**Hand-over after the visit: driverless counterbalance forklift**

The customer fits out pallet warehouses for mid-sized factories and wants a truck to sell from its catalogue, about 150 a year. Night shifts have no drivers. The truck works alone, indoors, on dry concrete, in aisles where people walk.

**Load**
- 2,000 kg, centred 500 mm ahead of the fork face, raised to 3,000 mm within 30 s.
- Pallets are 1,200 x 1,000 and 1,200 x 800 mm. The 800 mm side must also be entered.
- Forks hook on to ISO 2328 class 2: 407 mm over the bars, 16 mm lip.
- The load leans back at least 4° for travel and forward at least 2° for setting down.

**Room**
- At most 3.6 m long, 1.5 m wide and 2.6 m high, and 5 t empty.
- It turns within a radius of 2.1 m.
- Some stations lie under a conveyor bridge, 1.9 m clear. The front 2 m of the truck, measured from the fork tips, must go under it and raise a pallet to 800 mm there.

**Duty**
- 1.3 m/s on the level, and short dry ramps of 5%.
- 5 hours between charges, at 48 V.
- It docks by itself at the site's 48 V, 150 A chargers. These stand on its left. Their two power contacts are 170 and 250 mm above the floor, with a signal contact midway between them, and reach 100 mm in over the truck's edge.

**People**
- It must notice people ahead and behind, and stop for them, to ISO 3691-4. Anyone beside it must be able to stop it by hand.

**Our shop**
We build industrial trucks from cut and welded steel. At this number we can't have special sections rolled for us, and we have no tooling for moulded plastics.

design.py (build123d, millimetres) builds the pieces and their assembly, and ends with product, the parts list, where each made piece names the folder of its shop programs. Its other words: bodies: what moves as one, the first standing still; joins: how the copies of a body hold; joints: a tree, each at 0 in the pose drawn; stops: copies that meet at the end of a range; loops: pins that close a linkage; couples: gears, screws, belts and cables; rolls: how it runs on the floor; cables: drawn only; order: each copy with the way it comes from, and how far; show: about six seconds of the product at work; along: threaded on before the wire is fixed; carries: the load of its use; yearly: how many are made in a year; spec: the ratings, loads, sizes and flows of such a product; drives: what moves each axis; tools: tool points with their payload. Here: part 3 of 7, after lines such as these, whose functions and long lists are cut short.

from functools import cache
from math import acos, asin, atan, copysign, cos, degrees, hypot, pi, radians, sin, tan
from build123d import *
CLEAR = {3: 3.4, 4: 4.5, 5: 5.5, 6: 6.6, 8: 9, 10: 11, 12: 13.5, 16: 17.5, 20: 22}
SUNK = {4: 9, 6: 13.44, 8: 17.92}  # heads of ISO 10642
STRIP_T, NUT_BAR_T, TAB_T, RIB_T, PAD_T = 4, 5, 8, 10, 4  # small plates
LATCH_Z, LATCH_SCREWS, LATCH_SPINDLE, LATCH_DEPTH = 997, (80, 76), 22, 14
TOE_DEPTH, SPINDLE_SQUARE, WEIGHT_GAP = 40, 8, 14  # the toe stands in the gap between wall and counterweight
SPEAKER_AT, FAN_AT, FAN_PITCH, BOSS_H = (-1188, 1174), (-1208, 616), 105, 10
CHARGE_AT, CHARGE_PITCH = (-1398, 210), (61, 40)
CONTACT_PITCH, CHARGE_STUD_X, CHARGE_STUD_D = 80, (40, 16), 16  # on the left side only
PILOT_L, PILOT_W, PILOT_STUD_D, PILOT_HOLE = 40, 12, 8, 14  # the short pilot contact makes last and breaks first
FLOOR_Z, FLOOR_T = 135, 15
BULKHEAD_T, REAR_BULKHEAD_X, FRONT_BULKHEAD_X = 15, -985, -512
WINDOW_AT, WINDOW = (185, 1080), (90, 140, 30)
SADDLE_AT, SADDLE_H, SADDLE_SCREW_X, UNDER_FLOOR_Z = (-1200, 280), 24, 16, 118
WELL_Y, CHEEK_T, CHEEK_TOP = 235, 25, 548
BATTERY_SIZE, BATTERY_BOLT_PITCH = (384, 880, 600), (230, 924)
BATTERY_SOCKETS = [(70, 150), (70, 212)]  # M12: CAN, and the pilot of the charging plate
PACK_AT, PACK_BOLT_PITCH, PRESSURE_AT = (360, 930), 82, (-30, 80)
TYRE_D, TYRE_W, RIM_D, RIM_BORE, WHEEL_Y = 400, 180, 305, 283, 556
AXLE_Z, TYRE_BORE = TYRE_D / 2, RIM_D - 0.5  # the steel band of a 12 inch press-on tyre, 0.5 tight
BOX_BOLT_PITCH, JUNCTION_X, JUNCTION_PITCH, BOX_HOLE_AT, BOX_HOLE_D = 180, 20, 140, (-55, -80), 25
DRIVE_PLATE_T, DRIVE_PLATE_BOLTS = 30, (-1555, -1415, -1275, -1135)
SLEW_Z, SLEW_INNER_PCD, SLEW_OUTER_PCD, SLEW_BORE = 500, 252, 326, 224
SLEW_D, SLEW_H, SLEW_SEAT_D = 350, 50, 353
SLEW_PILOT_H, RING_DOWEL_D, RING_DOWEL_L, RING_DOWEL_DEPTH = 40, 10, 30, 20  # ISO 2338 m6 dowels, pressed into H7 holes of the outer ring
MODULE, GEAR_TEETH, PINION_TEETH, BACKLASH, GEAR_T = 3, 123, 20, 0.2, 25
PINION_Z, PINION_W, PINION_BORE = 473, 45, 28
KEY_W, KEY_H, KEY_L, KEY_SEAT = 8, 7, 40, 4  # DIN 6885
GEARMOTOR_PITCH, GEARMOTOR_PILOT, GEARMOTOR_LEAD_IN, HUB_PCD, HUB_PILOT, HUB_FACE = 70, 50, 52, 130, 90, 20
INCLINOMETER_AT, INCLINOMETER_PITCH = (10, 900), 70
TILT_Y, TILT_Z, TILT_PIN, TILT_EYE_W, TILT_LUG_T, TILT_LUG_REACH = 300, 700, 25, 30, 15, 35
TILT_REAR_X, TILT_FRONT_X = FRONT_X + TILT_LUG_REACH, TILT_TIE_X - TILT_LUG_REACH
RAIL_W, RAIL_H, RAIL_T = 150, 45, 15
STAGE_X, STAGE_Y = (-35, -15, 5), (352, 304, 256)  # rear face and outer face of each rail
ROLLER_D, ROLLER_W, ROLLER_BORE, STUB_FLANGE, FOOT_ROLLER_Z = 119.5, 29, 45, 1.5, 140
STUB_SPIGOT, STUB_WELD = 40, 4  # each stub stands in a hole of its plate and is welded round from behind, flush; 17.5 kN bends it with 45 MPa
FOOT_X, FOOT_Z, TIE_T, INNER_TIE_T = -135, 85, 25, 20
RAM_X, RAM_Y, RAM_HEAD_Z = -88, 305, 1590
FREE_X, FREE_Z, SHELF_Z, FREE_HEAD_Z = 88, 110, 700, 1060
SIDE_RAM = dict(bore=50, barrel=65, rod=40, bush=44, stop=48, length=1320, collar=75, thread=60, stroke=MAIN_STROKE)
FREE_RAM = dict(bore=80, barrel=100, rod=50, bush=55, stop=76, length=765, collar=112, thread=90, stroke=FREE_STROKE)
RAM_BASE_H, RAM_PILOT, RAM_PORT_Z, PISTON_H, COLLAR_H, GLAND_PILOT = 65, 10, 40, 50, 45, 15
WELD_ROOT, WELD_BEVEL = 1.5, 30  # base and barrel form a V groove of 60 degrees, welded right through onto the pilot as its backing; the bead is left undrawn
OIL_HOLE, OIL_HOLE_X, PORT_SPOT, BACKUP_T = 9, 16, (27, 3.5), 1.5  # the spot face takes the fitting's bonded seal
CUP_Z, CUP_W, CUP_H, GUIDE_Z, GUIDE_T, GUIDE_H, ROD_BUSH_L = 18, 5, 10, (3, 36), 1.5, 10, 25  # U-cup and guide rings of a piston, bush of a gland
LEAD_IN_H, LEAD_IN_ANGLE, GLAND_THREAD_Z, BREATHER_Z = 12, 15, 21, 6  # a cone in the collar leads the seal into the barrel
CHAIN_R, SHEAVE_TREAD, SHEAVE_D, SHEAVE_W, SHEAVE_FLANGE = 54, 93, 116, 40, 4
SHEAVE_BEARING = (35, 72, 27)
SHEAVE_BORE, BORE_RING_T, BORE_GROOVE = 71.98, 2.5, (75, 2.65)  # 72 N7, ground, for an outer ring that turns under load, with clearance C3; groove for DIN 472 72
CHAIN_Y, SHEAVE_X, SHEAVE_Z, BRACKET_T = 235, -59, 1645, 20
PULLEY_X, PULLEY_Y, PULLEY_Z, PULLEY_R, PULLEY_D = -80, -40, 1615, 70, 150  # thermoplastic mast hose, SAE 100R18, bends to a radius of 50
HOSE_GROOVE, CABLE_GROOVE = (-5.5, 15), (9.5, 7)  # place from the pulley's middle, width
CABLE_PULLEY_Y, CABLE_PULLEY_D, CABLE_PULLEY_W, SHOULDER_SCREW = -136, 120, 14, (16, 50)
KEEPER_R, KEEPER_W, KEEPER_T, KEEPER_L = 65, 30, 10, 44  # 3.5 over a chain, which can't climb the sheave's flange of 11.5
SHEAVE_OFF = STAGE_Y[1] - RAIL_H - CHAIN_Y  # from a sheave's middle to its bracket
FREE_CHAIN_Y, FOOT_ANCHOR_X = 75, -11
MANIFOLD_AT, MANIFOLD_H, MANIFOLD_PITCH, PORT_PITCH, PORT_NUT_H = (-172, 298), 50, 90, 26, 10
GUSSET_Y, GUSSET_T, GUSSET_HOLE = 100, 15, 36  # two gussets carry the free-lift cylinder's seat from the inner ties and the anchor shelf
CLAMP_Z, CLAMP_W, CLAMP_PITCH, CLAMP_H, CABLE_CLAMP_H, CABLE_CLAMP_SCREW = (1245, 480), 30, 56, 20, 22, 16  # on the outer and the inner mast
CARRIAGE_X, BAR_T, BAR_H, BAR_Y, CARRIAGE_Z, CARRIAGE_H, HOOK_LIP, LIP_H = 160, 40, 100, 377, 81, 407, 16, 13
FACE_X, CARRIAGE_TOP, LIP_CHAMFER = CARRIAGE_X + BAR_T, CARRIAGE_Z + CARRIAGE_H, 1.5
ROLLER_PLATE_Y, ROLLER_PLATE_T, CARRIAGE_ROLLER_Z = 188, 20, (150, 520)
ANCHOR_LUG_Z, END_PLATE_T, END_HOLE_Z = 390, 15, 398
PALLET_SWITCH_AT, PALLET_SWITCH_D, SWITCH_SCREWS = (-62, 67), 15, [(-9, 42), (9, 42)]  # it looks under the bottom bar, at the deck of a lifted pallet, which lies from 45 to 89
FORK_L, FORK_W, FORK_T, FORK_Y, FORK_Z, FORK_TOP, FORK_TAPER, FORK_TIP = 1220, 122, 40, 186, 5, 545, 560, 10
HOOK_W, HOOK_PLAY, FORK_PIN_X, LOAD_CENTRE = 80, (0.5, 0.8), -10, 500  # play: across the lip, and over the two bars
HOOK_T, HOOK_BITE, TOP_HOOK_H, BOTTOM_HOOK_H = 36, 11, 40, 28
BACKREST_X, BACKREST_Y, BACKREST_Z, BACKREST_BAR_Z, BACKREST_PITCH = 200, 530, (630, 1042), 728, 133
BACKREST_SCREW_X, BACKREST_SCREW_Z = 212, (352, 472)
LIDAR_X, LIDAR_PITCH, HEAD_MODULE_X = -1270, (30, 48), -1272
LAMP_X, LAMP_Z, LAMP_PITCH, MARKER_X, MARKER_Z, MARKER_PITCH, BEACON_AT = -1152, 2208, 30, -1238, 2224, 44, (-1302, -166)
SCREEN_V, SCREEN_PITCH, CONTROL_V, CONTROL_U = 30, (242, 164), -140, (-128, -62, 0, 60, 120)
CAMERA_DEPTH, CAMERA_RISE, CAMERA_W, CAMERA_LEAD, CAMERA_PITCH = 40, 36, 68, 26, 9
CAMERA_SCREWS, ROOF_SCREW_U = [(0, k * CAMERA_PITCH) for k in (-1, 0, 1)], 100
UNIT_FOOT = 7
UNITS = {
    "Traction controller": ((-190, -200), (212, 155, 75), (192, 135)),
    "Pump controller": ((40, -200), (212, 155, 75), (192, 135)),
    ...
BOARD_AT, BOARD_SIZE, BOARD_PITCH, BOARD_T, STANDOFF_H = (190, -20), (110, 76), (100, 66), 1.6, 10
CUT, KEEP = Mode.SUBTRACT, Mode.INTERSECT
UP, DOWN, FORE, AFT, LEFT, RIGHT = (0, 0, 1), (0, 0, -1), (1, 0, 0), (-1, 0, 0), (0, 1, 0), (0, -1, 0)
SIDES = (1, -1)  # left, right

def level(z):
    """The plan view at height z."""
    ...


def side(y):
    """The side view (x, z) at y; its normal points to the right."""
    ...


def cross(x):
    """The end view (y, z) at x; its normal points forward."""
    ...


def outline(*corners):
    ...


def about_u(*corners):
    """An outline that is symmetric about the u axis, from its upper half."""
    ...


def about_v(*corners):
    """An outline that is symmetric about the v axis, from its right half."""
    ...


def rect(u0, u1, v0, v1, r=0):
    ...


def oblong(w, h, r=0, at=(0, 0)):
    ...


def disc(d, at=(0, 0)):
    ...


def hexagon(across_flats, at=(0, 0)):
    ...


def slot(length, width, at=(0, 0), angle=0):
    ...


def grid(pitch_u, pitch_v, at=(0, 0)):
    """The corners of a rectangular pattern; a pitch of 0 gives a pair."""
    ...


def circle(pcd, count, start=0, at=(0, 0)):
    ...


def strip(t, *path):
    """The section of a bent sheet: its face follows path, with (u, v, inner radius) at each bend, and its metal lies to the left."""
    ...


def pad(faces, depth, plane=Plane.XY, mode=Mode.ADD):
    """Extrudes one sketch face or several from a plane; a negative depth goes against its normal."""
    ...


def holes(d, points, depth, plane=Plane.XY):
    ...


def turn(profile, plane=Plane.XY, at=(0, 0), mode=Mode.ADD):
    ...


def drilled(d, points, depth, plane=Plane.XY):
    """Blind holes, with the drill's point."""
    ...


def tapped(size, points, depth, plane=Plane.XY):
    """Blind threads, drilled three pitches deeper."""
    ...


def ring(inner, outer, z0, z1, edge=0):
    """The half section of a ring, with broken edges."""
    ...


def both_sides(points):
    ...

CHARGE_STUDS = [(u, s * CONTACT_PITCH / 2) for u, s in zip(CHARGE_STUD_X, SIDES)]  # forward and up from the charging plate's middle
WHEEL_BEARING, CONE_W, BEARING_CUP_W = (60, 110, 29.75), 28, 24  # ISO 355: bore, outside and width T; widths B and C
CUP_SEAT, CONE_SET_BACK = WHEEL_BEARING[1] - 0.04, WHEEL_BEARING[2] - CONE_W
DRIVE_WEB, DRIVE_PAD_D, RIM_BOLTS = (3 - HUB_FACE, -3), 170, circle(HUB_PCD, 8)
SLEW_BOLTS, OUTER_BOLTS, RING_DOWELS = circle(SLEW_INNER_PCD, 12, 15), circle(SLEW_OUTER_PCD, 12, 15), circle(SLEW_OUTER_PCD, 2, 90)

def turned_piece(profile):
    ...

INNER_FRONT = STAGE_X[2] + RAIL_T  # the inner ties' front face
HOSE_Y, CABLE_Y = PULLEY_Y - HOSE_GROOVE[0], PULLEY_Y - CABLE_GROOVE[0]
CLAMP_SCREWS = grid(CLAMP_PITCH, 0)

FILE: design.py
def make_seat_gusset():  # the hose of the free-lift cylinder passes the left one
    toe = FREE_X + 44
    with BuildPart() as p:
        pad(outline((INNER_FRONT + 10, FREE_Z), (toe, FREE_Z), (toe, 240, 60), (58, SHELF_Z), (INNER_FRONT, SHELF_Z), (INNER_FRONT, FREE_Z + 10)), GUSSET_T)
        holes(GUSSET_HOLE, [(FREE_X, FREE_Z + RAM_PORT_Z)], GUSSET_T)
    return p.part


def make_inner_foot():
    inner = STAGE_Y[2] - RAIL_H
    with BuildPart() as p:
        pad(about_u((FREE_X + 52, GUSSET_Y + GUSSET_T + 10, 8), (INNER_FRONT, GUSSET_Y + GUSSET_T + 10, 20), (INNER_FRONT, inner), (STAGE_X[2], inner), (STAGE_X[2], STAGE_Y[2]), (-31, STAGE_Y[2], 8)), TIE_T)
        holes(CLEAR[12], [(FREE_X, 0)], TIE_T)
        holes(CLEAR[16], both_sides([(FOOT_ANCHOR_X, CHAIN_Y)]), TIE_T)
    return p.part


def make_anchor_shelf():  # it stands on the two gussets, with the anchors' nuts in the open between them
    with BuildPart() as p:
        pad(about_u((FREE_X, 58), (66, GUSSET_Y + GUSSET_T + 8, 8), (INNER_FRONT - INNER_TIE_T, GUSSET_Y + GUSSET_T + 8, 8)), TIE_T)
        pad(disc(FREE_RAM["barrel"] + 26, (FREE_X, 0)), TIE_T)
        holes(FREE_RAM["barrel"] + 2, [(FREE_X, 0)], TIE_T)
        holes(CLEAR[16], both_sides([(FREE_X - CHAIN_R, FREE_CHAIN_Y)]), TIE_T)
    return p.part


# Sheaves run on 3207 bearings (35 x 72 x 27); z points from the bracket to the circlip
BEARING_END = SHEAVE_BEARING[2] / 2

def bearing_bore(d):
    """The seat of a sheave's bearing, from its mouth down to its shoulder."""
    return [(74, SHEAVE_W / 2), (d, SHEAVE_W / 2 - 1), (d, -BEARING_END), (64, -BEARING_END), (64, -SHEAVE_W / 2)]


TREAD_END = SHEAVE_W / 2 - SHEAVE_FLANGE  # 32 between the flanges for a chain of 27.7
SHEAVE = [(SHEAVE_D - 2, -SHEAVE_W / 2), (SHEAVE_D, 1 - SHEAVE_W / 2), (SHEAVE_D, -TREAD_END), (SHEAVE_TREAD, -TREAD_END), (SHEAVE_TREAD, TREAD_END), (SHEAVE_D, TREAD_END), (SHEAVE_D, SHEAVE_W / 2 - 1), (SHEAVE_D - 2, SHEAVE_W / 2)]
SHEAVE_SEAT = [(45, -BEARING_END), (35, -BEARING_END), (35, BEARING_END), (33, BEARING_END), (33, BEARING_END + 1.6), (35, BEARING_END + 1.6), (35, BEARING_END + 4), (33, BEARING_END + 5), (0, BEARING_END + 5)]
SHEAVE_PIN = [(0, 1 - SHEAVE_OFF - BRACKET_T), (33, 1 - SHEAVE_OFF - BRACKET_T), (34.8, 2 - SHEAVE_OFF - BRACKET_T), (34.8, -SHEAVE_OFF), (45, -SHEAVE_OFF), *SHEAVE_SEAT]
CROSSHEAD_HALF = [(70, FREE_CHAIN_Y - 23), (68, FREE_CHAIN_Y - 22), (45, FREE_CHAIN_Y - 22), *[(d, z + FREE_CHAIN_Y) for d, z in SHEAVE_SEAT]]
CROSSHEAD = [*[(d, -z) for d, z in CROSSHEAD_HALF[::-1]], *CROSSHEAD_HALF]
CROSSHEAD_SEAT, CROSSHEAD_TOP, CROSSHEAD_FLAT, CROSSHEAD_END = 22, 30, 92, CROSSHEAD_HALF[-1][1]
FREE_KEEPER_W, FREE_KEEPER_T, FREE_KEEPER_PITCH = 36, 5, 48
HOSE_PULLEY = [(PULLEY_D - 2, -SHEAVE_W / 2), (PULLEY_D, 1 - SHEAVE_W / 2), (PULLEY_D, SHEAVE_W / 2 - 1), (PULLEY_D - 2, SHEAVE_W / 2)]
# The cable pulley runs on a shoulder screw in the crosshead's right end; z from that end
CABLE_PULLEY_Z = -CABLE_PULLEY_Y - CROSSHEAD_END
CABLE_PULLEY_RELIEF = (18, 10)  # the hub's end is bored free of the screw
CABLE_PULLEY = [(CABLE_PULLEY_RELIEF[0], 0.2), (30, 0.2), (30, CABLE_PULLEY_Z - CABLE_PULLEY_W / 2), (CABLE_PULLEY_D, CABLE_PULLEY_Z - CABLE_PULLEY_W / 2), (CABLE_PULLEY_D, CABLE_PULLEY_Z + CABLE_PULLEY_W / 2),
                (SHOULDER_SCREW[0] + 1.3, CABLE_PULLEY_Z + CABLE_PULLEY_W / 2), (SHOULDER_SCREW[0] + 0.3, CABLE_PULLEY_Z + CABLE_PULLEY_W / 2 - 0.5), (SHOULDER_SCREW[0] + 0.3, CABLE_PULLEY_RELIEF[1]), CABLE_PULLEY_RELIEF]


def sheave_body(rim):
    """The bearing is pressed in against the shoulder, and held there by a ring."""
    turn(rim + bearing_bore(SHEAVE_BORE))
    turn(ring(0, BORE_GROOVE[0], BEARING_END, BEARING_END + BORE_GROOVE[1]), mode=CUT)


def make_sheave():
    with BuildPart() as p:
        sheave_body(SHEAVE)
    return p.part


def round_groove(radius, z, width):
    """A groove for a hose or cable whose middle runs on this radius."""
    root, rim = 2 * radius - width, 2 * radius + 2 * width
    turn([(rim, z - width / 2), (rim, z + width / 2), (root, z + width / 2, width / 2), (root, z - width / 2, width / 2)], mode=CUT)


def make_hose_pulley():
    with BuildPart() as p:
        sheave_body(HOSE_PULLEY)
        for groove in (HOSE_GROOVE, CABLE_GROOVE):
            round_groove(PULLEY_R, *groove)
    return p.part


def make_cable_pulley():
    with BuildPart() as p:
        turn(CABLE_PULLEY)
        round_groove(CHAIN_R, CABLE_PULLEY_Z, CABLE_GROOVE[1])
    return p.part


def make_sheave_pin():
    return turned_piece(SHEAVE_PIN)


def make_crosshead():
    top = Plane((0, CROSSHEAD_TOP, 0), x_dir=FORE, z_dir=LEFT)
    with BuildPart() as p:
        turn(CROSSHEAD)
        holes(FREE_RAM["rod"] + 0.2, [(0, 0)], 20, side(-CROSSHEAD_SEAT))
        pad(oblong(70, CROSSHEAD_FLAT), 10, top, CUT)
        holes(CLEAR[12], [(0, 0)], 80, side(40))
        tapped(8, grid(0, FREE_KEEPER_PITCH), -16, top)
        tapped(12, [(0, 0)], -22, level(CROSSHEAD_END))
    return p.part


def make_free_keeper():
    """Bridges both free-lift chains; z from the crosshead's flat"""
    foot, rise, reach = CROSSHEAD_FLAT / 2 - 2, KEEPER_R - CROSSHEAD_TOP, FREE_CHAIN_Y + SHEAVE_W / 2
    with BuildPart() as p:
        pad(strip(FREE_KEEPER_T, (-reach, rise), (-foot, rise, 5), (-foot, 0, 5), (foot, 0, 5), (foot, rise, 5), (reach, rise)), FREE_KEEPER_W, cross(-FREE_KEEPER_W / 2))
        holes(20, [(0, 0)], FREE_KEEPER_T)
        holes(CLEAR[8], grid(0, FREE_KEEPER_PITCH), FREE_KEEPER_T)
    return p.part


# ---------------------------------------------------------------- lift cylinders, single-acting

def weld_groove(ram):
    """The diameter of the root face, and the height of each bevel."""
    root = ram["bore"] + 2 * WELD_ROOT
    return root, round((ram["barrel"] - root) / 2 * tan(radians(WELD_BEVEL)), 1)


def base_section(ram):
    """The piston comes down on the boss, so that the oil round it has the whole face to push on."""
    top, (root, bevel) = RAM_BASE_H + RAM_PILOT, weld_groove(ram)
    return [(0, 0), (ram["barrel"] - 2, 0), (ram["barrel"], 1), (ram["barrel"], RAM_BASE_H - bevel), (root, RAM_BASE_H), (ram["bore"] - 0.3, RAM_BASE_H), (ram["bore"] - 0.3, top - 3), (ram["bore"] - 2.3, top - 2), (20, top - 2), (20, top), (0, top)]


def lead_in_d(ram):
    return round(ram["bore"] + 2 * LEAD_IN_H * tan(radians(LEAD_IN_ANGLE)), 1)


def collar_section(ram):
    """z from the barrel's top. From above: the gland's thread, the land that centres it, and the seal's lead-in."""
    seat, land = ram["barrel"] + 0.1, GLAND_THREAD_Z - 4
    return [(seat + 1, -10), (ram["collar"] - 2, -10), (ram["collar"], -9), (ram["collar"], COLLAR_H - 1), (ram["collar"] - 2, COLLAR_H), (ram["thread"] + 2, COLLAR_H), (ram["thread"], COLLAR_H - 1), (ram["thread"], land),
            (lead_in_d(ram), land), (lead_in_d(ram), LEAD_IN_H), (ram["bore"], 0), (seat, 0), (seat, -9.5)]


def gland_section(ram):
    """Its nose leaves a way for the air to the breather; the rod runs in a pressed bush."""
    rod, thread, top, nose, land, bush_end = ram["rod"] + 0.6, ram["thread"], COLLAR_H + 10, ram["bore"] - 1, lead_in_d(ram) - 0.1, ROD_BUSH_L + 1 - GLAND_PILOT
    return [(ram["bush"] + 0.6, -GLAND_PILOT), (nose - 0.6, -GLAND_PILOT), (nose, 0.3 - GLAND_PILOT), (nose, LEAD_IN_H), (land - 1, LEAD_IN_H), (land, LEAD_IN_H + 0.5), (land, GLAND_THREAD_Z), (thread, GLAND_THREAD_Z + 1.5),
            (thread, COLLAR_H - 5), (thread - 4, COLLAR_H - 5), (thread - 4, COLLAR_H), (ram["collar"] - 4, COLLAR_H), (ram["collar"] - 4, top - 1), (ram["collar"] - 6, top), (ram["rod"] + 8, top), (ram["rod"] + 8, top - 6),
            (rod, top - 6), (rod, bush_end), (ram["bush"], bush_end), (ram["bush"], 0.3 - GLAND_PILOT)]


def seal_root(ram):
    return ram["bore"] - 2 * CUP_W


def piston_section(ram):
    """Its M20 stud screws into the rod. Between two guide rings lies the U-cup, lips down, under its back-up ring."""
    d, guide = ram["bore"] - 0.5, ram["bore"] - 2 * GUIDE_T
    grooves = [(guide, GUIDE_Z[0], GUIDE_H + 0.2), (seal_root(ram), CUP_Z, CUP_H + BACKUP_T + 0.5), (guide, GUIDE_Z[1], GUIDE_H + 0.2)]
    flank = [corner for root, z, wide in grooves for corner in ((d, z), (root, z), (root, z + wide), (d, z + wide))]
    return [(0, 0), (d - 2, 0), (d, 1), *flank, (d, PISTON_H - 1), (d - 2, PISTON_H), (16, PISTON_H), (16, PISTON_H + 5), (20, PISTON_H + 5), (20, PISTON_H + 28), (16, PISTON_H + 30), (0, PISTON_H + 30)]


def stop_tube_length(ram):
    return ram["length"] - RAM_PILOT - PISTON_H - GLAND_PILOT - ram["stroke"]


ROD_FOOT = RAM_BASE_H + RAM_PILOT + PISTON_H
SIDE_ROD_L, FREE_ROD_L = RAM_HEAD_Z - FOOT_Z - ROD_FOOT, FREE_HEAD_Z - CROSSHEAD_SEAT - FREE_Z - ROD_FOOT
PORT_DEPTH, PORT_BORE = 12, 14.5  # M16 x 1.5


def port_x(ram):
    return PORT_SPOT[1] - ram["barrel"] / 2


def port_length(ram):
    return OIL_HOLE_X + 6 - port_x(ram)


def ram_base(ram):
    port = Plane((port_x(ram), 0, RAM_PORT_Z), z_dir=FORE)
    with BuildPart() as p:
        turn(base_section(ram))
        tapped(12, [(0, 0)], 18)
        holes(OIL_HOLE, [(OIL_HOLE_X, 0)], RAM_BASE_H + RAM_PILOT - RAM_PORT_Z, level(RAM_PORT_Z))
        holes(PORT_SPOT[0], [(0, 0)], -10, port)
        holes(16, [(0, 0)], PORT_DEPTH, port)
        drilled(PORT_BORE, [(0, 0)], port_length(ram), port)
    return p.part


def ram_barrel(ram):
    root, bevel = weld_groove(ram)
    return turned_piece([(ram["bore"], 0), (root, 0), (ram["barrel"], bevel), (ram["barrel"], ram["length"]), (ram["bore"] + 1, ram["length"]), (ram["bore"], ram["length"] - 0.5)])


def ram_collar(ram):
    with BuildPart() as p:
        turn(collar_section(ram))
        holes(5, [(0, BREATHER_Z)], -ram["collar"], cross(0))
    return p.part


def ram_gland(ram):
    with BuildPart() as p:
        turn(gland_section(ram))
        drilled(5, circle((ram["collar"] + ram["rod"] + 4) / 2, 2), -5, level(COLLAR_H + 10))  # for the pin spanner
    return p.part


def ram_rod(ram, length):
    with BuildPart() as p:
        turn(ring(0, ram["rod"], 0, length))
        tapped(20, [(0, 0)], 34)
        tapped(12, [(0, 0)], -28, level(length))
    return p.part


def ram_stop_tube(ram):
    """It lands on the face of the gland's nose, outside the bush: with 39 MPa in the free lift and 131 in a side cylinder, at the relief pressure."""
    return turned_piece(ring(ram["rod"] + 1, ram["stop"], 0, stop_tube_length(ram)))


def make_side_base():
    return ram_base(SIDE_RAM)


def make_side_barrel():
    return ram_barrel(SIDE_RAM)


def make_side_collar():
    return ram_collar(SIDE_RAM)


def make_side_gland():
    return ram_gland(SIDE_RAM)


def make_side_piston():
    return turned_piece(piston_section(SIDE_RAM))


def make_side_rod():
    return ram_rod(SIDE_RAM, SIDE_ROD_L)


def make_side_stop_tube():
    return ram_stop_tube(SIDE_RAM)


def make_free_base():
    return ram_base(FREE_RAM)


def make_free_barrel():
    return ram_barrel(FREE_RAM)


def make_free_collar():
    return ram_collar(FREE_RAM)


def make_free_gland():
    return ram_gland(FREE_RAM)


def make_free_piston():
    return turned_piece(piston_section(FREE_RAM))


def make_free_rod():
    return ram_rod(FREE_RAM, FREE_ROD_L)


def make_free_stop_tube():
    return ram_stop_tube(FREE_RAM)


# ---------------------------------------------------------------- carriage and forks

LOADING_NOTCH, LATCH_NOTCH = (HOOK_W + 10, 45), (13, 10)
LATCH_NOTCH_Y = [s * y for s in SIDES for y in (314, 228, FORK_Y, 142)]  # 186 centres the forks in an 800 wide Euro pallet
FORK_HEEL_R = (20, 40)
FORK_TOP_Z = FORK_Z + FORK_T


def carriage_bar():
    """x along the bar, y from its rear face to its front, z from its inner edge to its lip. The lip's flank is square"""
    lip, shoulder = BAR_T - HOOK_LIP, BAR_H - LIP_H
    pad(outline((0, 0), (BAR_T, 0), (BAR_T, BAR_H), (lip + LIP_CHAMFER, BAR_H), (lip, BAR_H - LIP_CHAMFER), (lip, shoulder), (0, shoulder)), 2 * BAR_Y, cross(-BAR_Y))


def make_top_bar():
    with BuildPart() as p:
        carriage_bar()
        pad([rect(y - LATCH_NOTCH[0] / 2, y + LATCH_NOTCH[0] / 2, 0, BAR_T) for y in LATCH_NOTCH_Y], -LATCH_NOTCH[1], level(BAR_H), CUT)
        tapped(5, grid(76, 0, (0, BAR_T / 2)), 12)
    return p.part


def make_bottom_bar():
    with BuildPart() as p:
        carriage_bar()
        pad(rect(-LOADING_NOTCH[0] / 2, LOADING_NOTCH[0] / 2, 0, BAR_T), -LOADING_NOTCH[1], level(BAR_H), CUT)
        tapped(4, [(PALLET_SWITCH_AT[0] + u, CARRIAGE_Z + BAR_H - PALLET_SWITCH_AT[1] - v) for u, v in SWITCH_SCREWS], -10, side(0))
    return p.part


def make_roller_plate():
    half = (CARRIAGE_ROLLER_Z[1] - CARRIAGE_ROLLER_Z[0]) / 2
    with BuildPart() as p:
        pad(about_u((CARRIAGE_X, half + 50, 10), (38, half + 50, 35)), ROLLER_PLATE_T)
        holes(STUB_SPIGOT, grid(0, 2 * half, (STAGE_X[2] + RAIL_W / 2, 0)), ROLLER_PLATE_T)
    return p.part


def make_end_plate():
    with BuildPart() as p:
        pad(outline((CARRIAGE_X, CARRIAGE_Z), (FACE_X, CARRIAGE_Z), (FACE_X + 36, 300), (FACE_X + 36, CARRIAGE_TOP + 8, 8), (CARRIAGE_X, CARRIAGE_TOP + 8, 8)), END_PLATE_T)
        holes(12, [(BACKREST_SCREW_X, z) for z in BACKREST_SCREW_Z], END_PLATE_T)
        drilled(6, [(END_HOLE_Z, END_PLATE_T / 2)], 10, cross(CARRIAGE_X))
    return p.part


def make_anchor_lug():
    with BuildPart() as p:
        pad(outline((124, 56, 8), (CARRIAGE_X, 56), (CARRIAGE_X, ROLLER_PLATE_Y), (90, ROLLER_PLATE_Y), (124, 100)), TIE_T)
        holes(CLEAR[16], [(FREE_X + CHAIN_R, FREE_CHAIN_Y)], TIE_T)
        holes(16, [(FREE_X + CHAIN_R, -CABLE_PULLEY_Y)], TIE_T)
    return p.part


def make_wire_tab():
    with BuildPart() as p:
        pad(outline((-10, -10, 5), (30, -10), (30, 10), (-10, 10, 5)), TAB_T)
        holes(6, [(0, 0)], TAB_T)
    return p.part


FORK_PIN_SEAT = Plane((FORK_PIN_X, 0, CARRIAGE_TOP + TOP_HOOK_H))


def make_fork():
    """A bought fork arm with the hooks of ISO 2328 class 2; x from the shank's back, z from the floor."""
    tip, inner_r, outer_r = FORK_T + FORK_L, *FORK_HEEL_R
    profile = outline((0, FORK_TOP), (0, FORK_Z, outer_r), (tip - FORK_TAPER, FORK_Z), (tip + 1, FORK_TOP_Z - FORK_TIP), (tip + 1, FORK_TOP_Z), (FORK_T, FORK_TOP_Z, inner_r), (FORK_T, FORK_TOP))
    hooks = [rect(-HOOK_T, 0, CARRIAGE_TOP - HOOK_BITE, CARRIAGE_TOP + TOP_HOOK_H), rect(-HOOK_T, 0, CARRIAGE_Z - BOTTOM_HOOK_H, CARRIAGE_Z + HOOK_BITE)]
    with BuildPart() as p:
        pad(profile, FORK_W, side(FORK_W / 2))
        pad(about_u((tip, FORK_W / 2, 48), (-10, FORK_W / 2)), FORK_TOP, mode=KEEP)
        pad(hooks, HOOK_W, side(HOOK_W / 2))
        pad(rect(-HOOK_LIP - HOOK_PLAY[0], 0, CARRIAGE_Z - HOOK_PLAY[1], CARRIAGE_TOP), HOOK_W, side(HOOK_W / 2), CUT)
        holes(12, [(0, 0)], -TOP_HOOK_H, FORK_PIN_SEAT)
    return p.part


HOOP_T, HOOP_W, HOOP_R, LEG_T, LEG_W, ROD_D, SLAT_T = 8, 40, 70, 10, 48, 14, 6
SLAT_Z = (BACKREST_BAR_Z + ROD_D / 2, BACKREST_Z[1] - HOOP_T)


def make_backrest_hoop():
    low, high = BACKREST_Z
    with BuildPart() as p:
        pad(strip(HOOP_T, (BACKREST_Y, low), (BACKREST_Y, high, HOOP_R), (-BACKREST_Y, high, HOOP_R), (-BACKREST_Y, low)), HOOP_W)
    return p.part


def make_backrest_leg():
    outer, inner = BACKREST_Y - HOOP_T, BAR_Y + END_PLATE_T + LEG_T
    with BuildPart() as p:
        pad(strip(LEG_T, (inner, 325), (inner, 520, 25), (outer, 590, 25), (outer, BACKREST_BAR_Z - ROD_D / 2)), LEG_W, level(-LEG_W / 2))
        holes(CLEAR[12], [(z, 0) for z in BACKREST_SCREW_Z], -LEG_T, cross(inner))
    return p.part


def make_backrest_rod():
    return turned_piece(ring(0, ROD_D, HOOP_T - BACKREST_Y, BACKREST_Y - HOOP_T))


def make_backrest_slat():
    with BuildPart() as p:
        pad(oblong(HOOP_W, SLAT_T), SLAT_Z[1] - SLAT_Z[0])
    return p.part


# ---------------------------------------------------------------- bought parts

HEX_FLATS = {8: 13, 10: 16, 12: 18, 16: 24, 20: 30}
HEX_HEAD = {8: 5.3, 10: 6.4, 12: 7.5, 16: 10, 20: 12.5}
CAP_HEAD = {3: 5.5, 4: 7, 5: 8.5, 6: 10, 8: 13, 10: 16, 12: 18}
BUTTON_HEAD = {4: (7.6, 2.2), 5: (9.5, 2.75), 6: (10.5, 3.3), 8: (14, 4.4)}


def make_hex_bolt(size, length):
    with BuildPart() as p:
        pad(hexagon(HEX_FLATS[size]), HEX_HEAD[size])
        pad(disc(size), -length)
    return p.part


def make_cap_screw(size, length):
    with BuildPart() as p:
        turn([(0, -length), (size, -length), (size, 0), (CAP_HEAD[size], 0), (CAP_HEAD[size], size), (0, size)])
        pad(hexagon(0.8 * size), -0.55 * size, level(size), CUT)
    return p.part


def make_button_screw(size, length):
    d, h = BUTTON_HEAD[size]
    with BuildPart() as p:
        turn([(0, -length), (size, -length), (size, 0), (d, 0), (d, 0.2 * h), (0.8 * d, 0.7 * h), (0.45 * d, h), (0, h)])
        pad(hexagon(0.6 * size), -0.6 * h, level(h), CUT)
    return p.part


def make_sunk_screw(size, head, length):
    with BuildPart() as p:
        turn([(0, -length), (size, -length), (size, (size - head) / 2), (head, 0), (0, 0)])
        pad(hexagon(0.625 * size), -0.35 * size, mode=CUT)
    return p.part


def make_screw(standard, size, length):
    if standard == "ISO10642":
        return make_sunk_screw(size, SUNK[size], length)
    return {"ISO4017": make_hex_bolt, "ISO4762": make_cap_screw, "ISO7380": make_button_screw}[standard](size, length)


def make_nut(size, flats, height):
    with BuildPart() as p:
        pad(hexagon(flats), height)
        holes(size, [(0, 0)], height)
    return p.part


def make_ring(inner, outer, height, edge=0):
    return turned_piece(ring(inner, outer, 0, height, edge))


def make_circlip(groove, outer, t, gap=3):
    with BuildPart() as p:
        turn(ring(groove, outer, 0, t))
        pad(rect(0, outer, -gap / 2, gap / 2), t, mode=CUT)
    return p.part


def make_grommet(hole, bore, wall):
    """z from the wall's outer face."""
    return turned_piece([(bore, 2), (hole + 4, 2), (hole + 4, 0), (hole, 0), (hole, -wall), (hole + 2, -wall), (hole, -wall - 2), (bore, -wall - 2)])


def make_window_grommet():
    grown = lambda by: oblong(WINDOW[0] + 2 * by, WINDOW[1] + 2 * by, WINDOW[2] + by)
    with BuildPart() as p:
        pad(grown(0), BULKHEAD_T)
        pad(grown(4), -2)
        pad(grown(1), 2, level(BULKHEAD_T))
        pad(grown(-3), BULKHEAD_T + 4, level(-2), CUT)
    return p.part


def make_cable_saddle():
    with BuildPart() as p:
        pad(rect(-13, SADDLE_SCREW_X + 8, -8, 8, 3), -SADDLE_H)
        pad(slot(17, 7, (0, UNDER_FLOOR_Z - FLOOR_Z)), 16, side(8), CUT)
        holes(CLEAR[6], [(SADDLE_SCREW_X, 0)], -SADDLE_H)
    return p.part


def make_hose_clamp():
    with BuildPart() as p:
        pad(oblong(CLAMP_PITCH + 16, CLAMP_W, 3), CLAMP_H)
        for d, y in ((14, HOSE_Y), (6, CABLE_Y)):
            holes(d, [(y - PULLEY_Y, CLAMP_H / 2)], CLAMP_W, side(CLAMP_W / 2))
        holes(CLEAR[6], CLAMP_SCREWS, CLAMP_H)
    return p.part


def make_cable_clamp():
    with BuildPart() as p:
        pad(rect(-8, CABLE_CLAMP_SCREW + 8, -CLAMP_W / 2, CLAMP_W / 2, 3), CABLE_CLAMP_H)
        holes(6, [(0, FREE_X - CHAIN_R - INNER_FRONT)], CLAMP_W, side(CLAMP_W / 2))
        holes(CLEAR[6], [(CABLE_CLAMP_SCREW, 0)], CABLE_CLAMP_H)
    return p.part


def make_cable_gland():
    with BuildPart() as p:
        add(make_stud_part(16, 12, [(18, 0), (18, 20, 5), (0, 20)]))
        pad(hexagon(19), 5)
        holes(6, [(0, 0)], 32, level(-12))
    return p.part


def make_u_cup(ram):
    """Its lips point down; the outer one is drawn free, 0.6 into the barrel."""
    root, bore = seal_root(ram), ram["bore"]
    return turned_piece([(root, 0), (root + 3, 0), (root + CUP_W, CUP_H / 2), (bore - 2, 0), (bore + 1.2, 1), (bore - 0.4, CUP_H / 2), (bore - 0.4, CUP_H), (root, CUP_H)])


def make_guide_ring(ram):
    return make_circlip(ram["bore"] - 2 * GUIDE_T, ram["bore"] - 0.06, GUIDE_H, gap=2)


def make_rod_bush(ram):
    return make_ring(ram["rod"] + 0.06, ram["bush"] + 0.05, ROD_BUSH_L, 0.4)


def make_backup_ring(ram):
    return make_circlip(seal_root(ram), ram["bore"] - 0.06, BACKUP_T, gap=0.5)


def bearing_split(size, gap):
    """The race between a bearing's rings; its rolling elements stay undrawn."""
    bore, outer, width = size
    d = (bore + outer) / 2 + gap
    return [(d, 0), (d, 0.3 * width - gap / 2), (d + 5, 0.3 * width - gap / 2), (d + 5, 0.7 * width + gap / 2), (d, 0.7 * width + gap / 2), (d, width)]


def make_inner_ring(size):
    return turned_piece([(size[0], size[2]), (size[0], 0), *bearing_split(size, 0)])


def make_outer_ring(size):
    return turned_piece([(size[1], size[2]), (size[1], 0), *bearing_split(size, 0.1)])


def taper_race(z, gap=0):
    """A corner of a wheel bearing's race; z from the cup's back face."""
    return 90 + z / 2 - gap, z


def make_wheel_cone():
    bore, _, width = WHEEL_BEARING
    return turned_piece([(bore, CONE_SET_BACK), taper_race(CONE_SET_BACK, 0.1), taper_race(BEARING_CUP_W, 0.1), (82, width), (bore, width)])


def make_wheel_cup():
    return turned_piece([taper_race(0), (WHEEL_BEARING[1], 0), (WHEEL_BEARING[1], BEARING_CUP_W), taper_race(BEARING_CUP_W)])


def make_mast_roller():
    with BuildPart() as p:
        turn([(ROLLER_BORE, 0), (ROLLER_D, 0, 4), (ROLLER_D, ROLLER_W, 4), (ROLLER_BORE, ROLLER_W)])
        for z in (0, ROLLER_W - 1):
            turn(ring(64, 92, z, z + 1), mode=CUT)
    return p.part


def make_tyre():
    with BuildPart() as p:
        turn([(TYRE_BORE, -TYRE_W / 2), (TYRE_D, -TYRE_W / 2, 22), (TYRE_D, TYRE_W / 2, 22), (TYRE_BORE, TYRE_W / 2)])
        for z in (-TYRE_W / 2, TYRE_W / 2 - 1.5):
            turn(ring(RIM_D + 12, RIM_D + 16, z, z + 1.5), mode=CUT)  # where the tread meets the steel band
    return p.part


def make_axle_nut():
    with BuildPart() as p:
        turn(ring(55, 75, 0, 13, 0.8))
        pad([oblong(7, 7, 0, at) for at in circle(75, 4)], 13, mode=CUT)
    return p.part


GEAR_Z = SLEW_Z - GEAR_T
MOTOR_FOOT, MOTOR_TOP, SLEW_INNER_H, SLEW_COUNTERBORE, GEARMOTOR_Z = GEAR_Z + SLEW_PILOT_H, 830, 45, 10.5, CHEEK_TOP + DRIVE_PLATE_T


def make_drive_gearbox():
    with BuildPart() as p:
        turn(ring(0, SLEW_INNER_PCD + 28, GEAR_Z - 20, GEAR_Z))
        turn([(0, GEAR_Z), (SLEW_BORE - 0.05, GEAR_Z), (SLEW_BORE - 0.05, MOTOR_FOOT - 1), (SLEW_BORE - 2, MOTOR_FOOT), (0, MOTOR_FOOT)])
        pad(rect(-90, 90, -90, 178, 25), -42, level(GEAR_Z - 20))
        pad(about_v((100, AXLE_Z - 100, 90), (90, GEAR_Z - 30)), 78, side(178))
        pad(disc(130, (0, AXLE_Z)), 45, side(100))
        holes(80.1, [(0, AXLE_Z)], -90, side(55))
        holes(90.1, [(0, AXLE_Z)], -20.2, side(109.9))
        holes(10, SLEW_BOLTS, -28, level(GEAR_Z))
    return p.part


def make_drive_hub():
    """z to the right, from the tyre's middle."""
    with BuildPart() as p:
        turn([(0, -144), (80, -144), (80, -130), (90, -130), (90, -110), (80, -110), (80, -HUB_FACE - 25), (165, -HUB_FACE - 25), (165, -HUB_FACE), (HUB_PILOT - 0.1, -HUB_FACE), (HUB_PILOT - 0.1, -4), (HUB_PILOT - 2, -3), (0, -3)])
        holes(16, RIM_BOLTS, -25, level(-HUB_FACE))
    return p.part


def make_traction_motor():
    with BuildPart() as p:
        turn(ring(0, 200, MOTOR_FOOT, MOTOR_TOP))
        for z in range(620, MOTOR_TOP - 30, 24):
            turn(ring(184, 202, z, z + 12), mode=CUT)
        pad(rect(66, 94, -34, 34, 4), 26, level(MOTOR_TOP))
    return p.part


def make_traction_brake():
    """The spring-applied brake, with the motor's encoder on top."""
    return turned_piece([(0, 0), (126, 0), (126, 50), (120, 55), (60, 55), (60, 85), (0, 85)])


def slew_split(gap):
    d = 284 + gap
    return [(d, 5 * bool(gap)), (d, 18 - gap / 2), (d + 10, 18 - gap / 2), (d + 10, 32 + gap / 2), (d, 32 + gap / 2), (d, SLEW_INNER_H + 5 * bool(gap))]


def make_slewing_inner_ring():
    with BuildPart() as p:
        turn([(SLEW_BORE, SLEW_INNER_H), (SLEW_BORE, 0), *slew_split(0)])
        holes(CLEAR[10], SLEW_BOLTS, SLEW_INNER_H)
        holes(18, SLEW_BOLTS, -SLEW_COUNTERBORE, level(SLEW_INNER_H))
    return p.part


def make_slewing_outer_ring():
    with BuildPart() as p:
        turn([(SLEW_D, SLEW_H), (SLEW_D, 5), *slew_split(0.1)])
        holes(10, OUTER_BOLTS, SLEW_H)
        holes(RING_DOWEL_D, RING_DOWELS, -RING_DOWEL_DEPTH, level(SLEW_H))
    return p.part


def make_steering_gearmotor():
    nose = PINION_Z + PINION_W + 8 - GEARMOTOR_Z
    with BuildPart() as p:
        turn([(0, -20), (40.1, -20), (40.1, -40.1), (34.1, -40.1), (34.1, nose), (47.9, nose), (49.9, nose + 1), (49.9, 0), (80, 0), (80, 130), (0, 130)])
        pad(oblong(90, 90, 6), 12)
        pad(oblong(72, 72, 22), 150, level(130))
        turn(ring(0, 62, 280, 315, 0))
        holes(CLEAR[8], grid(GEARMOTOR_PITCH, GEARMOTOR_PITCH), 12)
    return p.part


def make_steering_shaft():
    collar = GEARMOTOR_Z - PINION_Z - 40
    with BuildPart() as p:
        turn([(0, 0.5), (PINION_BORE - 0.02, 0.5), (PINION_BORE - 0.02, PINION_W), (34, PINION_W), (34, collar), (40, collar), (40, collar + 19.9), (0, collar + 19.9)])
        pad(slot(KEY_L, KEY_W, (0, PINION_W / 2), 90), 10, cross(PINION_BORE / 2 - KEY_SEAT), CUT)
        holes(8, [(0, 0)], 22)
    return p.part


def make_key():
    with BuildPart() as p:
        pad(slot(KEY_L, KEY_W, (0, 0), 90), KEY_H, cross(0))
    return p.part


def tilt_eye(at):
    pad(disc(56, (at, 0)), TILT_EYE_W, side(TILT_EYE_W / 2))


def make_tilt_barrel():
    """x from the rear pin."""
    with BuildPart() as p:
        turn([(0, 20), (28, 20), (28, 31), (62, 31), (62, 205), (28.1, 205), (28.1, 138), (50, 138), (50, 45), (0, 45)], cross(0))
        tilt_eye(0)
        holes(TILT_PIN, [(0, 0)], 40, side(20))
        pad([hexagon(19, (x, 0)) for x in (55, 150)], 16, level(28))
    return p.part

def make_tilt_rod():
    length = TILT_FRONT_X - TILT_REAR_X
    with BuildPart() as p:
        turn([(0, 72), (49.9, 72), (49.9, 93), (28, 93), (28, length - 20), (0, length - 20)], cross(0))
        tilt_eye(length)
        holes(TILT_PIN, [(length, 0)], 40, side(20))
    return p.part


ANCHOR_STUD, FOOT_ANCHOR_STUD, ANCHOR_HEAD = 100, 55, 45


def make_chain_anchor(length):
    with BuildPart() as p:
        pad(disc(16), -length)
        pad(about_v((8, 0), (8, ANCHOR_HEAD, 7)), 26, side(13))
        pad(rect(-9, 9, -4, 4), 30, level(ANCHOR_HEAD - 22), CUT)
        pad(disc(6, (0, ANCHOR_HEAD - 9)), 30, side(15))
    return p.part


def make_stud_part(size, stud, profile):
    """A round part on a threaded stud, which points to -z."""
    return turned_piece([(0, -stud), (size, -stud), (size, 0), *profile])


def make_port_fitting():
    with BuildPart() as p:
        turn([(9, -10), (16, -10), (16, 30), (9, 30)])
        pad(hexagon(22), 9)
        holes(9, [(0, 0)], 9)
    return p.part


def make_hose_manifold():
    with BuildPart() as p:
        pad(oblong(26, MANIFOLD_PITCH + 16, 2), -MANIFOLD_H)
        for k in (-1, 0, 1):
            turn([(0, 13), (17, 13), (17, 38), (11, 38), (11, 50), (14, 50), (14, 60), (0, 60)], Plane((0, 38 * k, -36), z_dir=AFT))
            pad(hexagon(19, (2, PORT_PITCH * k)), -PORT_NUT_H, level(-MANIFOLD_H))
        holes(CLEAR[6], grid(0, MANIFOLD_PITCH), -MANIFOLD_H)
    return p.part


def make_shoulder_screw():
    d, length = SHOULDER_SCREW
    with BuildPart() as p:
        add(make_stud_part(12, 18, [(d, 0), (d, length), (24, length), (24, length + 11), (0, length + 11)]))
        pad(hexagon(8), -6, level(length + 11), CUT)
    return p.part


def make_pressure_sensor():
    with BuildPart() as p:
        add(make_stud_part(14, 12, [(21, 0), (21, 48), (12, 48), (12, 58), (0, 58)]))
        pad(hexagon(22), 8)
    return p.part


def unit_case(size, pitch, hole=CLEAR[5]):
    """The case of a bought unit on its foot plate, clear of the screws."""
    w, h, depth = size
    pad(oblong(w, h, 4), UNIT_FOOT)
    pad(oblong(pitch[0] - 18 if pitch[0] else w, h if pitch[0] else pitch[1] - 18, 6), depth)
    holes(hole, grid(*pitch), UNIT_FOOT)


# Terminal studs; on the controllers B+, B-, U, V and W
STUDS = {
    "Traction controller": [(32 * k, -45) for k in (2, 1, 0, -1, -2)],
    "Pump controller": [(32 * k, -45) for k in (2, 1, 0, -1, -2)],
    "Steering controller": [(16 * k, -45) for k in (2, 1, 0, -1, -2)],
    "Main contactor": grid(0, 50),
    "Main fuse": grid(0, 60),
    "Control fuse": grid(36, 0),
    "Key fuse": grid(24, 0),
    "Fuse block": [(16 * (k - 3.5), 0) for k in range(8)],  # plus and minus in, then six branches, each with its return
    "Steering fuse": grid(0, 36),
    "Converter": [(30 * k, -20) for k in (-1.5, -0.5, 0.5, 1.5)],
}
# Sockets of the signal units, one for each cable: how many stand in a row, and what each serves
SOCKETS = {
    "Navigation controller": (5, "supply", "network", "drives", "battery", "head", "start", "pendant", "left speaker", "right speaker"),
    "Safety controller": (4, "supply", "network", "relays", "speed", "steering", "mast", "reset", "edge", "left stop", "right stop", "left scanner", "right scanner", "left front scanner", "right front scanner", "height", "pressure"),
    "Radio switch": (5, "supply", "navigation", "safety", "lidar", "screen", "camera", "pallet camera", "left antenna", "right antenna"),
}


def sockets(name):
    row, *served = SOCKETS[name]
    return {what: (22 * (k % row - (row - 1) / 2), 22 * ((len(served) - 1) // row / 2 - k // row)) for k, what in enumerate(served)}


def make_power_unit(name):
    """A controller, contactor or fuse holder with its terminal studs."""
    _, size, pitch = UNITS[name]
    with BuildPart() as p:
        unit_case(size, pitch)
        pad([disc(14, at) for at in STUDS[name]], 12, level(size[2]))
        if min(size[:2]) >= 100:
            pad(oblong(46, 20, 3, (0, 45)), 14, level(size[2]))
    return p.part


def make_signal_unit(name):
    """A unit with rows of M12 sockets, or aerial sockets of their size."""
    _, size, pitch = UNITS[name]
    with BuildPart() as p:
        unit_case(size, pitch)
        for at in sockets(name).values():
            turn([(0, 0), (16, 0), (16, 3), (12, 3), (12, 13), (0, 13)], level(size[2]), at)
    return p.part


MODULE_H, MODULE_PORTS = 28, [(u, v) for u in (-14, 14) for v in (-42, -14, 14, 42)]


def make_junction_module():
    with BuildPart() as p:
        unit_case((60, 156, MODULE_H), (0, JUNCTION_PITCH), CLEAR[4])
        pad([disc(14, at) for at in MODULE_PORTS], 10, level(MODULE_H))
    return p.part


def make_inclinometer():
    with BuildPart() as p:
        unit_case((40, INCLINOMETER_PITCH + 16, 22), (0, INCLINOMETER_PITCH))
    return p.part


def make_standoff():
    with BuildPart() as p:
        pad(hexagon(5.5), STANDOFF_H)
        pad(disc(3), -6)
        holes(3, [(0, 0)], -7, level(STANDOFF_H))
    return p.part


def make_battery():
    length, width, height = BATTERY_SIZE
    with BuildPart() as p:
        pad(oblong(length, width, 12), height)
        pad(oblong(length - 60, BATTERY_BOLT_PITCH[1] + 36, 8), 8)
        holes(CLEAR[12], grid(*BATTERY_BOLT_PITCH), 8)
        pad(oblong(length - 50, width - 50, 10), 6, level(height))
        pad(about_v((width / 2 + 48, 70, 20), (width / 2 + 48, 130, 20)), 10, cross(-5))  # pulling eyes
        holes(24, grid(width + 48, 0, (0, 100)), 10, cross(-5))
        pad(oblong(108, 70, 4, (-120, WINDOW_AT[0])), 39, level(height))  # SB350 plug
        pad(oblong(80, 55, 4, (0, WINDOW_AT[0])), 25, level(height))  # SB175 plug
        pad([disc(16, at) for at in BATTERY_SOCKETS], 20, level(height))
    return p.part


def make_valve_block():
    """x from the bulkhead, y and z from the middle of its two M10 holes."""
    with BuildPart() as p:
        pad(rect(-205, 0, -105, 105, 4), 60, level(-30))
        holes(10, grid(PACK_BOLT_PITCH, 0), -20, cross(0))
        holes(14, [PRESSURE_AT], -15, level(30))
        for x in (-45, -105, -165):
            turn([(0, 0), (24, 0), (24, 10), (38, 10), (38, 58), (14, 58), (14, 66), (0, 66)], side(-105), (x, 0))  # lowering and tilt valves
        pad([hexagon(27, (y, 0)) for y in (-60, 0, 60)], -22, cross(-205))  # G1/2 ports
    return p.part


def make_pump_motor():
    with BuildPart() as p:
        turn([(0, 0), (170, 0), (170, 270), (150, 290), (0, 290)])
        for z in range(30, 190, 20):
            turn(ring(160, 172, z, z + 8), mode=CUT)
        pad([disc(14, (y, 225)) for y in (-30, 0, 30)], -104, cross(0))
    return p.part


def make_oil_tank():
    with BuildPart() as p:
        pad(oblong(232, 270), -280, level(-28))
        fillet(p.edges(), 20)
        pad(disc(150), -30)
        pad(disc(40, (-88, 108)), 24, level(-30))
    return p.part


def make_fan():
    with BuildPart() as p:
        pad(oblong(120, 120, 6), 38)
        turn(ring(48, 114, -1, 39), mode=CUT)
        add([Rot(0, 0, 51.4 * k) * Pos(40, 0, 19) * Rot(35, 0, 0) * Solid.extrude(oblong(38, 34), (0, 0, 2)) for k in range(7)])
        holes(CLEAR[4], grid(FAN_PITCH, FAN_PITCH), 38)
    return p.part


def make_speaker():
    with BuildPart() as p:
        pad(oblong(120, 120, 6), 4)
        turn([(0, 0), (112, 0), (70, 36), (70, 54), (0, 54)])
        turn([(0, 0), (102, 0), (36, 24), (0, 18)], mode=CUT)
        holes(CLEAR[4], grid(FAN_PITCH, FAN_PITCH), 4)
    return p.part


def make_charging_contact(length=130, width=22):
    with BuildPart() as p:
        pad(oblong(length, width, 4), 9, level(-4))
        pad(oblong(length + 8, width + 4, 4), -4, level(-4))
    return p.part


def make_charging_block():
    with BuildPart() as p:
        pad(oblong(150, 114, 8), 16)
        add([Pos(*at, 16) * make_charging_contact() for at in grid(0, CONTACT_PITCH)], mode=CUT)
        add(Pos(0, 0, 16) * make_charging_contact(PILOT_L, PILOT_W), mode=CUT)
        pad([disc(CHARGE_STUD_D, (u, -v)) for u, v in CHARGE_STUDS] + [disc(PILOT_STUD_D)], -22)  # insulated terminals
        holes(CLEAR[6], grid(*CHARGE_PITCH), 16)
    return p.part


def make_door_latch():
    with BuildPart() as p:
        pad(oblong(92, 128, 12), 2.5)
        pad(oblong(66, 98, 6), -LATCH_DEPTH)
        pad(oblong(61, 93, 4), -13, level(2.5), CUT)
        pad(outline((-28, -30), (14, -30), (28, -8), (28, 44), (-28, 44)), 11, level(-10.5))
        turn([(0, -LATCH_DEPTH), (12.1, -LATCH_DEPTH), (12.1, -10.5), (24.2, -10.5), (24.2, 3), (0, 3)], at=(0, LATCH_SPINDLE), mode=CUT)
        holes(CLEAR[4], grid(*LATCH_SCREWS), 2.5)
    return p.part


TONGUE_Z = -LATCH_DEPTH - 0.1 - STRIP_T


def make_latch_spindle():
    with BuildPart() as p:
        turn([(0, TONGUE_Z + STRIP_T), (12, TONGUE_Z + STRIP_T), (12, -10.5), (24, -10.5), (24, 2), (0, 2)])
        pad(oblong(SPINDLE_SQUARE, SPINDLE_SQUARE), STRIP_T - 0.1, level(TONGUE_Z + 0.1))
        pad(oblong(2, 9), -3, level(2), CUT)
        holes(6, [(0, 0)], 12, level(TONGUE_Z))
    return p.part


def make_draw_wire_encoder():
    with BuildPart() as p:
        pad(oblong(60, 146, 6), 4)
        pad(oblong(110, 104, 14), 30)
        holes(CLEAR[6], grid(0, 130), 4)
    return p.part


def make_pallet_camera():
    with BuildPart() as p:
        pad(oblong(32, 92, 4), -28)
        holes(CLEAR[5], grid(0, 76), -28)
        holes(12, grid(40, 0, (0, -14)), -2, cross(16))
    return p.part


def make_pallet_switch():
    """The origin lies between its two lenses."""
    with BuildPart() as p:
        pad(rect(-16, 16, -10, 26, 2), PALLET_SWITCH_D)
        pad(rect(-16, 16, -10, 49, 2), 4)
        holes(9, grid(14, 0), 1)
        holes(CLEAR[4], SWITCH_SCREWS, 4)
    return p.part


def make_lidar():
    with BuildPart() as p:
        pad(oblong(65, 65, 5), 28)
        turn([(0, 28), (56, 28), (50, 38), (0, 38)])
        pad([rect(u - 1.5, u + 1.5, s * 26, s * 33) for u in range(-24, 25, 8) for s in SIDES], 22, level(7), CUT)
        holes(3, grid(*LIDAR_PITCH), 6)
    return p.part


def make_lidar_dome():
    return turned_piece([(0, 0), (44, 0), (44, 22, 21), (0, 22)])


def make_scanner():
    with BuildPart() as p:
        pad(outline((-29, 0), (30, 0, 2), (30, 38, 2), (-33, 38, 2), (-33, 4)), 60, side(30))
        holes(4, grid(44, 0, (0, 21)), 9, cross(-33))
        pad(oblong(18, 11, 1, (0, 12)), -1, cross(30), CUT)
    return p.part


def make_scanner_window():
    return turned_piece([(0, 0), (46, 0), (42, 38), (0, 38)])


LAMP_BEAM = Plane((0, -16, 54), x_dir=FORE, z_dir=(0, -sin(radians(48)), cos(radians(48))))


def make_line_lamp():
    with BuildPart() as p:
        pad(oblong(70, 30, 4), 8)
        pad([outline((-15, 0), (15, 0), (22, 34, 8), (-2, 40, 8))], 68, cross(-34))
        pad(oblong(62, 44, 8), -52, LAMP_BEAM)
        pad([disc(7, at) for at in ((4, 16), (10, 30))], 72, cross(-36))  # heads of the pivot and lock screws
        holes(4, grid(LAMP_PITCH, 0), 9)
    return p.part


def make_lamp_lens():
    with BuildPart() as p:
        pad(oblong(58, 36, 8), 2)
    return p.part


def make_marker_lamp():
    with BuildPart() as p:
        pad(oblong(82, 82, 2), 10)
        pad([oblong(70, 2, 0, (0, 8 * k - 28)) for k in range(8)], -1, level(10), CUT)
        holes(4, grid(MARKER_PITCH, 0), 7)
    return p.part


def make_screen():
    with BuildPart() as p:
        pad(oblong(258, 180, 9), 10)
        pad(oblong(224, 146, 5), -38)
        pad(oblong(222, 132), -1, level(10), CUT)
        holes(4, grid(*SCREEN_PITCH), 7)
    return p.part


def make_key_switch():
    with BuildPart() as p:
        add(make_stud_part(22, 24, [(30, 0), (30, 12), (26, 14), (0, 14)]))
        pad(oblong(7, 28, 3), 14, level(14))
    return p.part


def make_usb_socket():
    with BuildPart() as p:
        add(make_stud_part(22, 24, [(24, 0), (24, 1), (0, 1)]))
        pad(oblong(26, 31, 4), 3)
        pad(oblong(13, 6), -9, level(3), CUT)
    return p.part


def make_pendant_socket():
    """With its dust cap, which hangs on a loop."""
    with BuildPart() as p:
        add(make_stud_part(22, 24, [(30, 0), (30, 4), (24, 4), (24, 14, 2), (0, 14)]))
        pad(slot(26, 10, (-20, -12), 30), 2)
        pad(slot(14, 5, (-24, -14.3), 30), 2, mode=CUT)
    return p.part


def make_antenna():
    with BuildPart() as p:
        add(make_stud_part(8, 12, [(14, 0), (14, 28), (0, 28)]))
        turn([(0, -8), (14, -8), (14, 20), (12, 132), (8, 136), (0, 136)], Plane((0, 0, 33), z_dir=LEFT))
    return p.part


def make_camera():
    with BuildPart() as p:
        pad(oblong(CAMERA_W, 54, 5, (0, 6)), 36, level(-16))
        pad(oblong(CAMERA_W, 14, 0, (0, 35)), -2, level(20))
        for s in SIDES:
            holes(4, CAMERA_SCREWS, -8 * s, cross(s * CAMERA_W / 2))
    return p.part


def make_camera_glass():
    with BuildPart() as p:
        pad(oblong(56, 28, 3), 1.5)
    return p.part


# ---------------------------------------------------------------- places: left copies before right ones

HERE = [Location()]
TURNED_OVER = Rot(180, 0, 0)


def frame(at, x_dir=FORE, z_dir=UP):
    return Plane(at, x_dir=x_dir, z_dir=z_dir).location


def on(bases, points=((0, 0),), z=0, over=False):
    """Places at points of one plane or of several places, z above them; over: upside down."""
    bases = [bases.location] if isinstance(bases, Plane) else bases
    return [base * Pos(*point, z) * (TURNED_OVER if over else Location()) for base in bases for point in points]


def beside(inner, t, x=0, z=0):
    """Two plates of the side view, left and right, with their inner faces so far from the middle."""
    return [side(y).location * Pos(x, z) for y in (inner + t, -inner)]


def both_hands(z, t, x=0, y=0):
    """Two plates of the plan view; the right one is the left one turned over."""
    return [Pos(x, y, z), Pos(x, -y, z + t) * TURNED_OVER]


def outward(x, y, z):
    return [frame((x, s * y, z), z_dir=(0, s, 0)) for s in SIDES]


def inward(x, y, z):
    return [frame((x, s * y, z), z_dir=(0, -s, 0)) for s in SIDES]
